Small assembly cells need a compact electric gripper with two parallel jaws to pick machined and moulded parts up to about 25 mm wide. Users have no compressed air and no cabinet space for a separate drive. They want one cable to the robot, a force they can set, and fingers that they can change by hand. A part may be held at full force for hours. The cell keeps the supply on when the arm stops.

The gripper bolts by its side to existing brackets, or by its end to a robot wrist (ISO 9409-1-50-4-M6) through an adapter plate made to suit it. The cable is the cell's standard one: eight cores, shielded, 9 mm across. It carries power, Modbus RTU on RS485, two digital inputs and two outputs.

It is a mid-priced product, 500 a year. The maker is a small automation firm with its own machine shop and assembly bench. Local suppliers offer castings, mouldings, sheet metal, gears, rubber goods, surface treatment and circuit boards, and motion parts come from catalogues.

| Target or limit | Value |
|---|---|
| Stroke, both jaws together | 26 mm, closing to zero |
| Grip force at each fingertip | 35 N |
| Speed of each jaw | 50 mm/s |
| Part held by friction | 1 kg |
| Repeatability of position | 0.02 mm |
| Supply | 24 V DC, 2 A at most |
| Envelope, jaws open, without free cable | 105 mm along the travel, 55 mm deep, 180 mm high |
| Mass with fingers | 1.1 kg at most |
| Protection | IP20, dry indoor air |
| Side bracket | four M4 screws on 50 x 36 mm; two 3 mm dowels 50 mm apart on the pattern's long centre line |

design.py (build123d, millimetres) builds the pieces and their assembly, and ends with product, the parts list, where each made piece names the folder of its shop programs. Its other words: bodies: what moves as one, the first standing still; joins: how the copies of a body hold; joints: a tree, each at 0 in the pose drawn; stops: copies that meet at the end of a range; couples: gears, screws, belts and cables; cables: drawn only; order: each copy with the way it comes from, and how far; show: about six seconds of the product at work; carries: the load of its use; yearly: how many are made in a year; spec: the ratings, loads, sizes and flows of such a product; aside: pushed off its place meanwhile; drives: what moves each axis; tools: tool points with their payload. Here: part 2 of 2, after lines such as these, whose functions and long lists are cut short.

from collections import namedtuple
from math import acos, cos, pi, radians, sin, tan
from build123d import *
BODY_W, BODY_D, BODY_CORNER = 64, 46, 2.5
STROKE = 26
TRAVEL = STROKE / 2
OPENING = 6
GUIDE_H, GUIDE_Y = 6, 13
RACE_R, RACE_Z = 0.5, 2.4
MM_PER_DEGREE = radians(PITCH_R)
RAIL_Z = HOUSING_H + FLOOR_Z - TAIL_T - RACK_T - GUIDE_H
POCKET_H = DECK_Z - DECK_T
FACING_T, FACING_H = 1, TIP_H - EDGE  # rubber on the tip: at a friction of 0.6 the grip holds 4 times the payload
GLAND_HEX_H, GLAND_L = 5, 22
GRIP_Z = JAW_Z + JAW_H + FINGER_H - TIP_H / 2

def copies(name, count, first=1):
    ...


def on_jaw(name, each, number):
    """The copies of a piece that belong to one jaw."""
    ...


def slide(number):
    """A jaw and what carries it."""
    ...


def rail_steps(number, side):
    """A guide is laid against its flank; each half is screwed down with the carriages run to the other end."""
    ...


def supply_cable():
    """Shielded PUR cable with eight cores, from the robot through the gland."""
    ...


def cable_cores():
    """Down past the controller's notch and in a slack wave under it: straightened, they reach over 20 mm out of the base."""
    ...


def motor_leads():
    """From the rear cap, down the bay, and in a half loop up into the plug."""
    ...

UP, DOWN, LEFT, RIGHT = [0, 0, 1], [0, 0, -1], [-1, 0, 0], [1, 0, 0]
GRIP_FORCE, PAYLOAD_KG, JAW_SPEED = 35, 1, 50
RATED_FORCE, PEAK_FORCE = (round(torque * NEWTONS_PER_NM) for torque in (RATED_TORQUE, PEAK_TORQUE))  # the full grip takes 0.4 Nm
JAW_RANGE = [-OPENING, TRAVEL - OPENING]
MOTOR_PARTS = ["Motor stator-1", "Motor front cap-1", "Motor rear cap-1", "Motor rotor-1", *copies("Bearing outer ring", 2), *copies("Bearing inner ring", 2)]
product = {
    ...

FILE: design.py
    "joins": [
        ["Pinion-1", "Motor rotor-1", "glue"],
        ["Magnet holder-1", "Motor rotor-1", "glue"],
        ["Encoder magnet-1", "Magnet holder-1", "glue"],
        *[[f"Finger facing-{side}", f"Finger-{side}", "glue"] for side in (1, 2)],
        *[[copy, "Housing-1", "press"] for copy in copies("Head dowel", 2) + copies("Stop pin", 2)],
        *[[copy, f"Jaw-{side}", "press"] for side in (1, 2) for copy in (f"Finger dowel-{side}", *on_jaw("Rack dowel", 2, side))],
        *[[part, "Controller board-1", "solder"] for part in ("Cable socket-1", "Motor socket-1", "Driver chip-1")],
        # A plug holds by its friction lock and contact springs, and is pulled by hand
        *[[f"{lead} plug-1", f"{lead} socket-1", "press"] for lead in ("Cable", "Motor")],
    ],
    "joints": [
        {"name": "pinion", "type": "hinge", "on": "frame", "moves": "rotor", "at": [0, 0, POCKET_H], "axis": DOWN},
        {"name": "right jaw", "type": "slide", "on": "frame", "moves": "right jaw", "at": [OPENING - TRAVEL / 2, GUIDE_Y, RAIL_Z + RACE_Z], "axis": RIGHT, "range": JAW_RANGE},
        {"name": "left jaw", "type": "slide", "on": "frame", "moves": "left jaw", "at": [TRAVEL / 2 - OPENING, -GUIDE_Y, RAIL_Z + RACE_Z], "axis": LEFT, "range": JAW_RANGE},
    ],
    # The pinion drives both racks; the right jaw leads here because its travel is what the host commands
    "couples": [
        {"follows": "pinion", "drive": "right jaw", "ratio": 1 / MM_PER_DEGREE, "between": ["Pinion-1", "Rack-1"]},
        {"follows": "left jaw", "drive": "pinion", "ratio": MM_PER_DEGREE, "between": ["Rack-2", "Pinion-1"]},
    ],
    "stops": [
        {"joint": "right jaw", "at": JAW_RANGE[0], "between": ["Jaw-1", "Jaw-2"]},
        {"joint": "left jaw", "at": JAW_RANGE[0], "between": ["Jaw-2", "Jaw-1"]},
        {"joint": "right jaw", "at": JAW_RANGE[1], "between": ["Rack-1", "Stop pin-1"]},
        {"joint": "left jaw", "at": JAW_RANGE[1], "between": ["Rack-2", "Stop pin-2"]},
    ],
    # Forces at each jaw while both grip; without current the jaws can be pushed by hand
    "drives": [{"joint": "right jaw", "by": ["Motor stator-1", "Motor rotor-1"], "rated": RATED_FORCE,
                "peak": PEAK_FORCE, "speed": JAW_SPEED, "brake": False}],
    "tools": [{"on": "Finger facing-1", "at": [OPENING, 0, GRIP_Z], "payload_kg": PAYLOAD_KG}],
    # Rails: 24 V, 0.25 A gripping and 2 A peak, from the robot by cores 8 and 7 to J1, then fuse F1, diode D1 and clamp D2;
    #        3.3 V, 0.1 A, from step-down converter U3, for controller U1, transceiver U4 and the encoder.
    # Stepper, 2 A peak a phase: driver U2 (65 V, 3 A), by J2 and the four motor leads.
    # Encoder U5: U1's SPI port. Thermistor R12: U1's converter. Both are on the board.
    # Host: RS485 on cores 5 and 6 to U4; two 24 V inputs on cores 3 and 4, divided and clamped; two outputs of 0.3 A on cores 1 and 2,
    #       from low-side switches Q1 and Q2, which limit their current and clamp a coil. All refer to the supply's 0 V.
    # The gland bonds the shield to the housing. There is no brake, fan or stop button. The cell stops the jaws by bus or input,
    # and leaves the 24 V on through a stop of the arm, so that the grip holds; without supply the jaws let go.
    "cables": [supply_cable()] + cable_cores() + motor_leads(),
    # Guides and gearing are built, and greased again, from above with the head off; board and plugs go in through the base.
    "order": [
        {"group": "controller", "steps": [
            {"put": ["Controller board-1"]},
            {"put": ["Driver chip-1", "Cable socket-1", "Motor socket-1"], "from": DOWN, "travel": 10}]},
        {"group": "drive", "steps": [
            {"put": MOTOR_PARTS},
            {"put": ["Pinion-1"], "from": UP, "travel": 15},
            {"put": ["Magnet holder-1"], "from": DOWN, "travel": 15},
            {"put": ["Encoder magnet-1"], "from": DOWN, "travel": 10},
            {"put": copies("Short spacer", 4), "from": DOWN, "travel": 20}]},
        # All three dowels are pressed into the loose jaw, on an anvil: the ball guides don't bear a press
        *[{"group": f"jaw {side}", "steps": [
            {"put": [f"Jaw-{side}"]},
            {"put": [f"Finger dowel-{side}"], "from": UP, "travel": 15},
            {"put": on_jaw("Rack dowel", 2, side), "from": DOWN, "travel": 10}]} for side in (1, 2)],
        {"group": "jaws", "steps": [
            {"put": ["@jaw 1"]},
            {"put": ["@jaw 2"], "from": LEFT, "travel": 50}]},
        *[{"group": f"finger {side}", "steps": [
            {"put": [f"Finger-{side}"]},
            {"put": [f"Finger facing-{side}"], "from": way, "travel": 10}]} for side, way in ((1, LEFT), (2, RIGHT))],
        {"put": ["Housing-1"]},
        {"put": ["@drive"], "from": DOWN, "travel": 100},
        {"put": copies("Motor screw", 4), "from": UP, "travel": 20},
        {"put": copies("Head dowel", 2), "from": UP, "travel": 15},
        *rail_steps(1, 1),
        *rail_steps(2, -1),
        {"put": copies("Stop pin", 2), "from": UP, "travel": 20},
        # The racks are meshed one by one, in view; they are in time when both meet their stop pins together
        *[step for side in (1, 2) for step in (
            {"put": [f"Rack-{side}"], "from": UP, "travel": 15},
            {"put": on_jaw("Carriage screw", 4, side), "from": UP, "travel": 15})],
        {"put": ["@jaws"], "from": UP, "travel": 25},
        {"put": copies("Rack screw", 4), "from": UP, "travel": 25},
        # The jaws are pushed shut, and the head is lowered over them
        {"put": ["Guide head-1"], "from": UP, "travel": 25,
         "aside": {copy: [-side * OPENING, 0, 0] for number, side in ((1, 1), (2, -1)) for copy in slide(number)}},
        {"put": copies("Head screw", 4), "from": UP, "travel": 35},
        {"put": ["@controller"], "from": DOWN, "travel": 35},
        {"put": copies("Board screw", 4), "from": DOWN, "travel": 30},
        {"put": ["Motor plug-1"], "from": DOWN, "travel": 20},
        {"put": ["Gland body-1"], "from": LEFT, "travel": 15},
        {"put": ["Gland insert-1"], "from": LEFT, "travel": 65},
        {"put": ["Gland nut-1"], "from": LEFT, "travel": 70},
        # The cable is fed through the loose gland, its contacts are clicked into the plug outside the base, and the nut is tightened
        {"put": ["Cable plug-1"], "from": DOWN, "travel": 20},
        {"put": ["Thermal pad-1"], "from": DOWN, "travel": 20},
        {"put": ["Bottom cover-1"], "from": DOWN, "travel": 20},
        {"put": copies("Cover screw", 4), "from": DOWN, "travel": 15},
        *[{"put": [f"@finger {side}"], "from": UP, "travel": 65} for side in (1, 2)],
        {"put": copies("Finger screw", 2), "from": UP, "travel": 65},
    ],
    "show": [{"move": {"right jaw": gap / 2 - OPENING}, "seconds": seconds}
             for gap, seconds in ((STROKE, 1), (0, 1.2), (STROKE, 1), (8, 1.4), (8, 0.6), (2 * OPENING, 0.8))],
    "carries": [{"on": copies("Finger facing", 2), "newtons": 9.8 * PAYLOAD_KG}],
    "spec": {
        "size": [BODY_W + GLAND_L, BODY_D, 162.5],
        "grams": 900 + 85,
        "volts": 24, "watts": 48, "ip": 20,  # the supply's peak; a full grip takes 6 W
        "mates": [["Housing-1", "M4"], ["Housing-1", "NEMA 17"]],
        "work": [{"drive": "right jaw", "by": "motor", "out": "left jaw", "travel": TRAVEL, "newtons": GRIP_FORCE,
                  "rated": RATED_FORCE}],  # at each fingertip, after losses
        "loads": [{"on": "Finger-1", "newtons": GRIP_FORCE, "way": RIGHT, "at": [OPENING + FACING_T, 0, GRIP_Z]},
                  {"on": "Finger-2", "newtons": GRIP_FORCE, "way": LEFT, "at": [-OPENING - FACING_T, 0, GRIP_Z]}],
    },
}
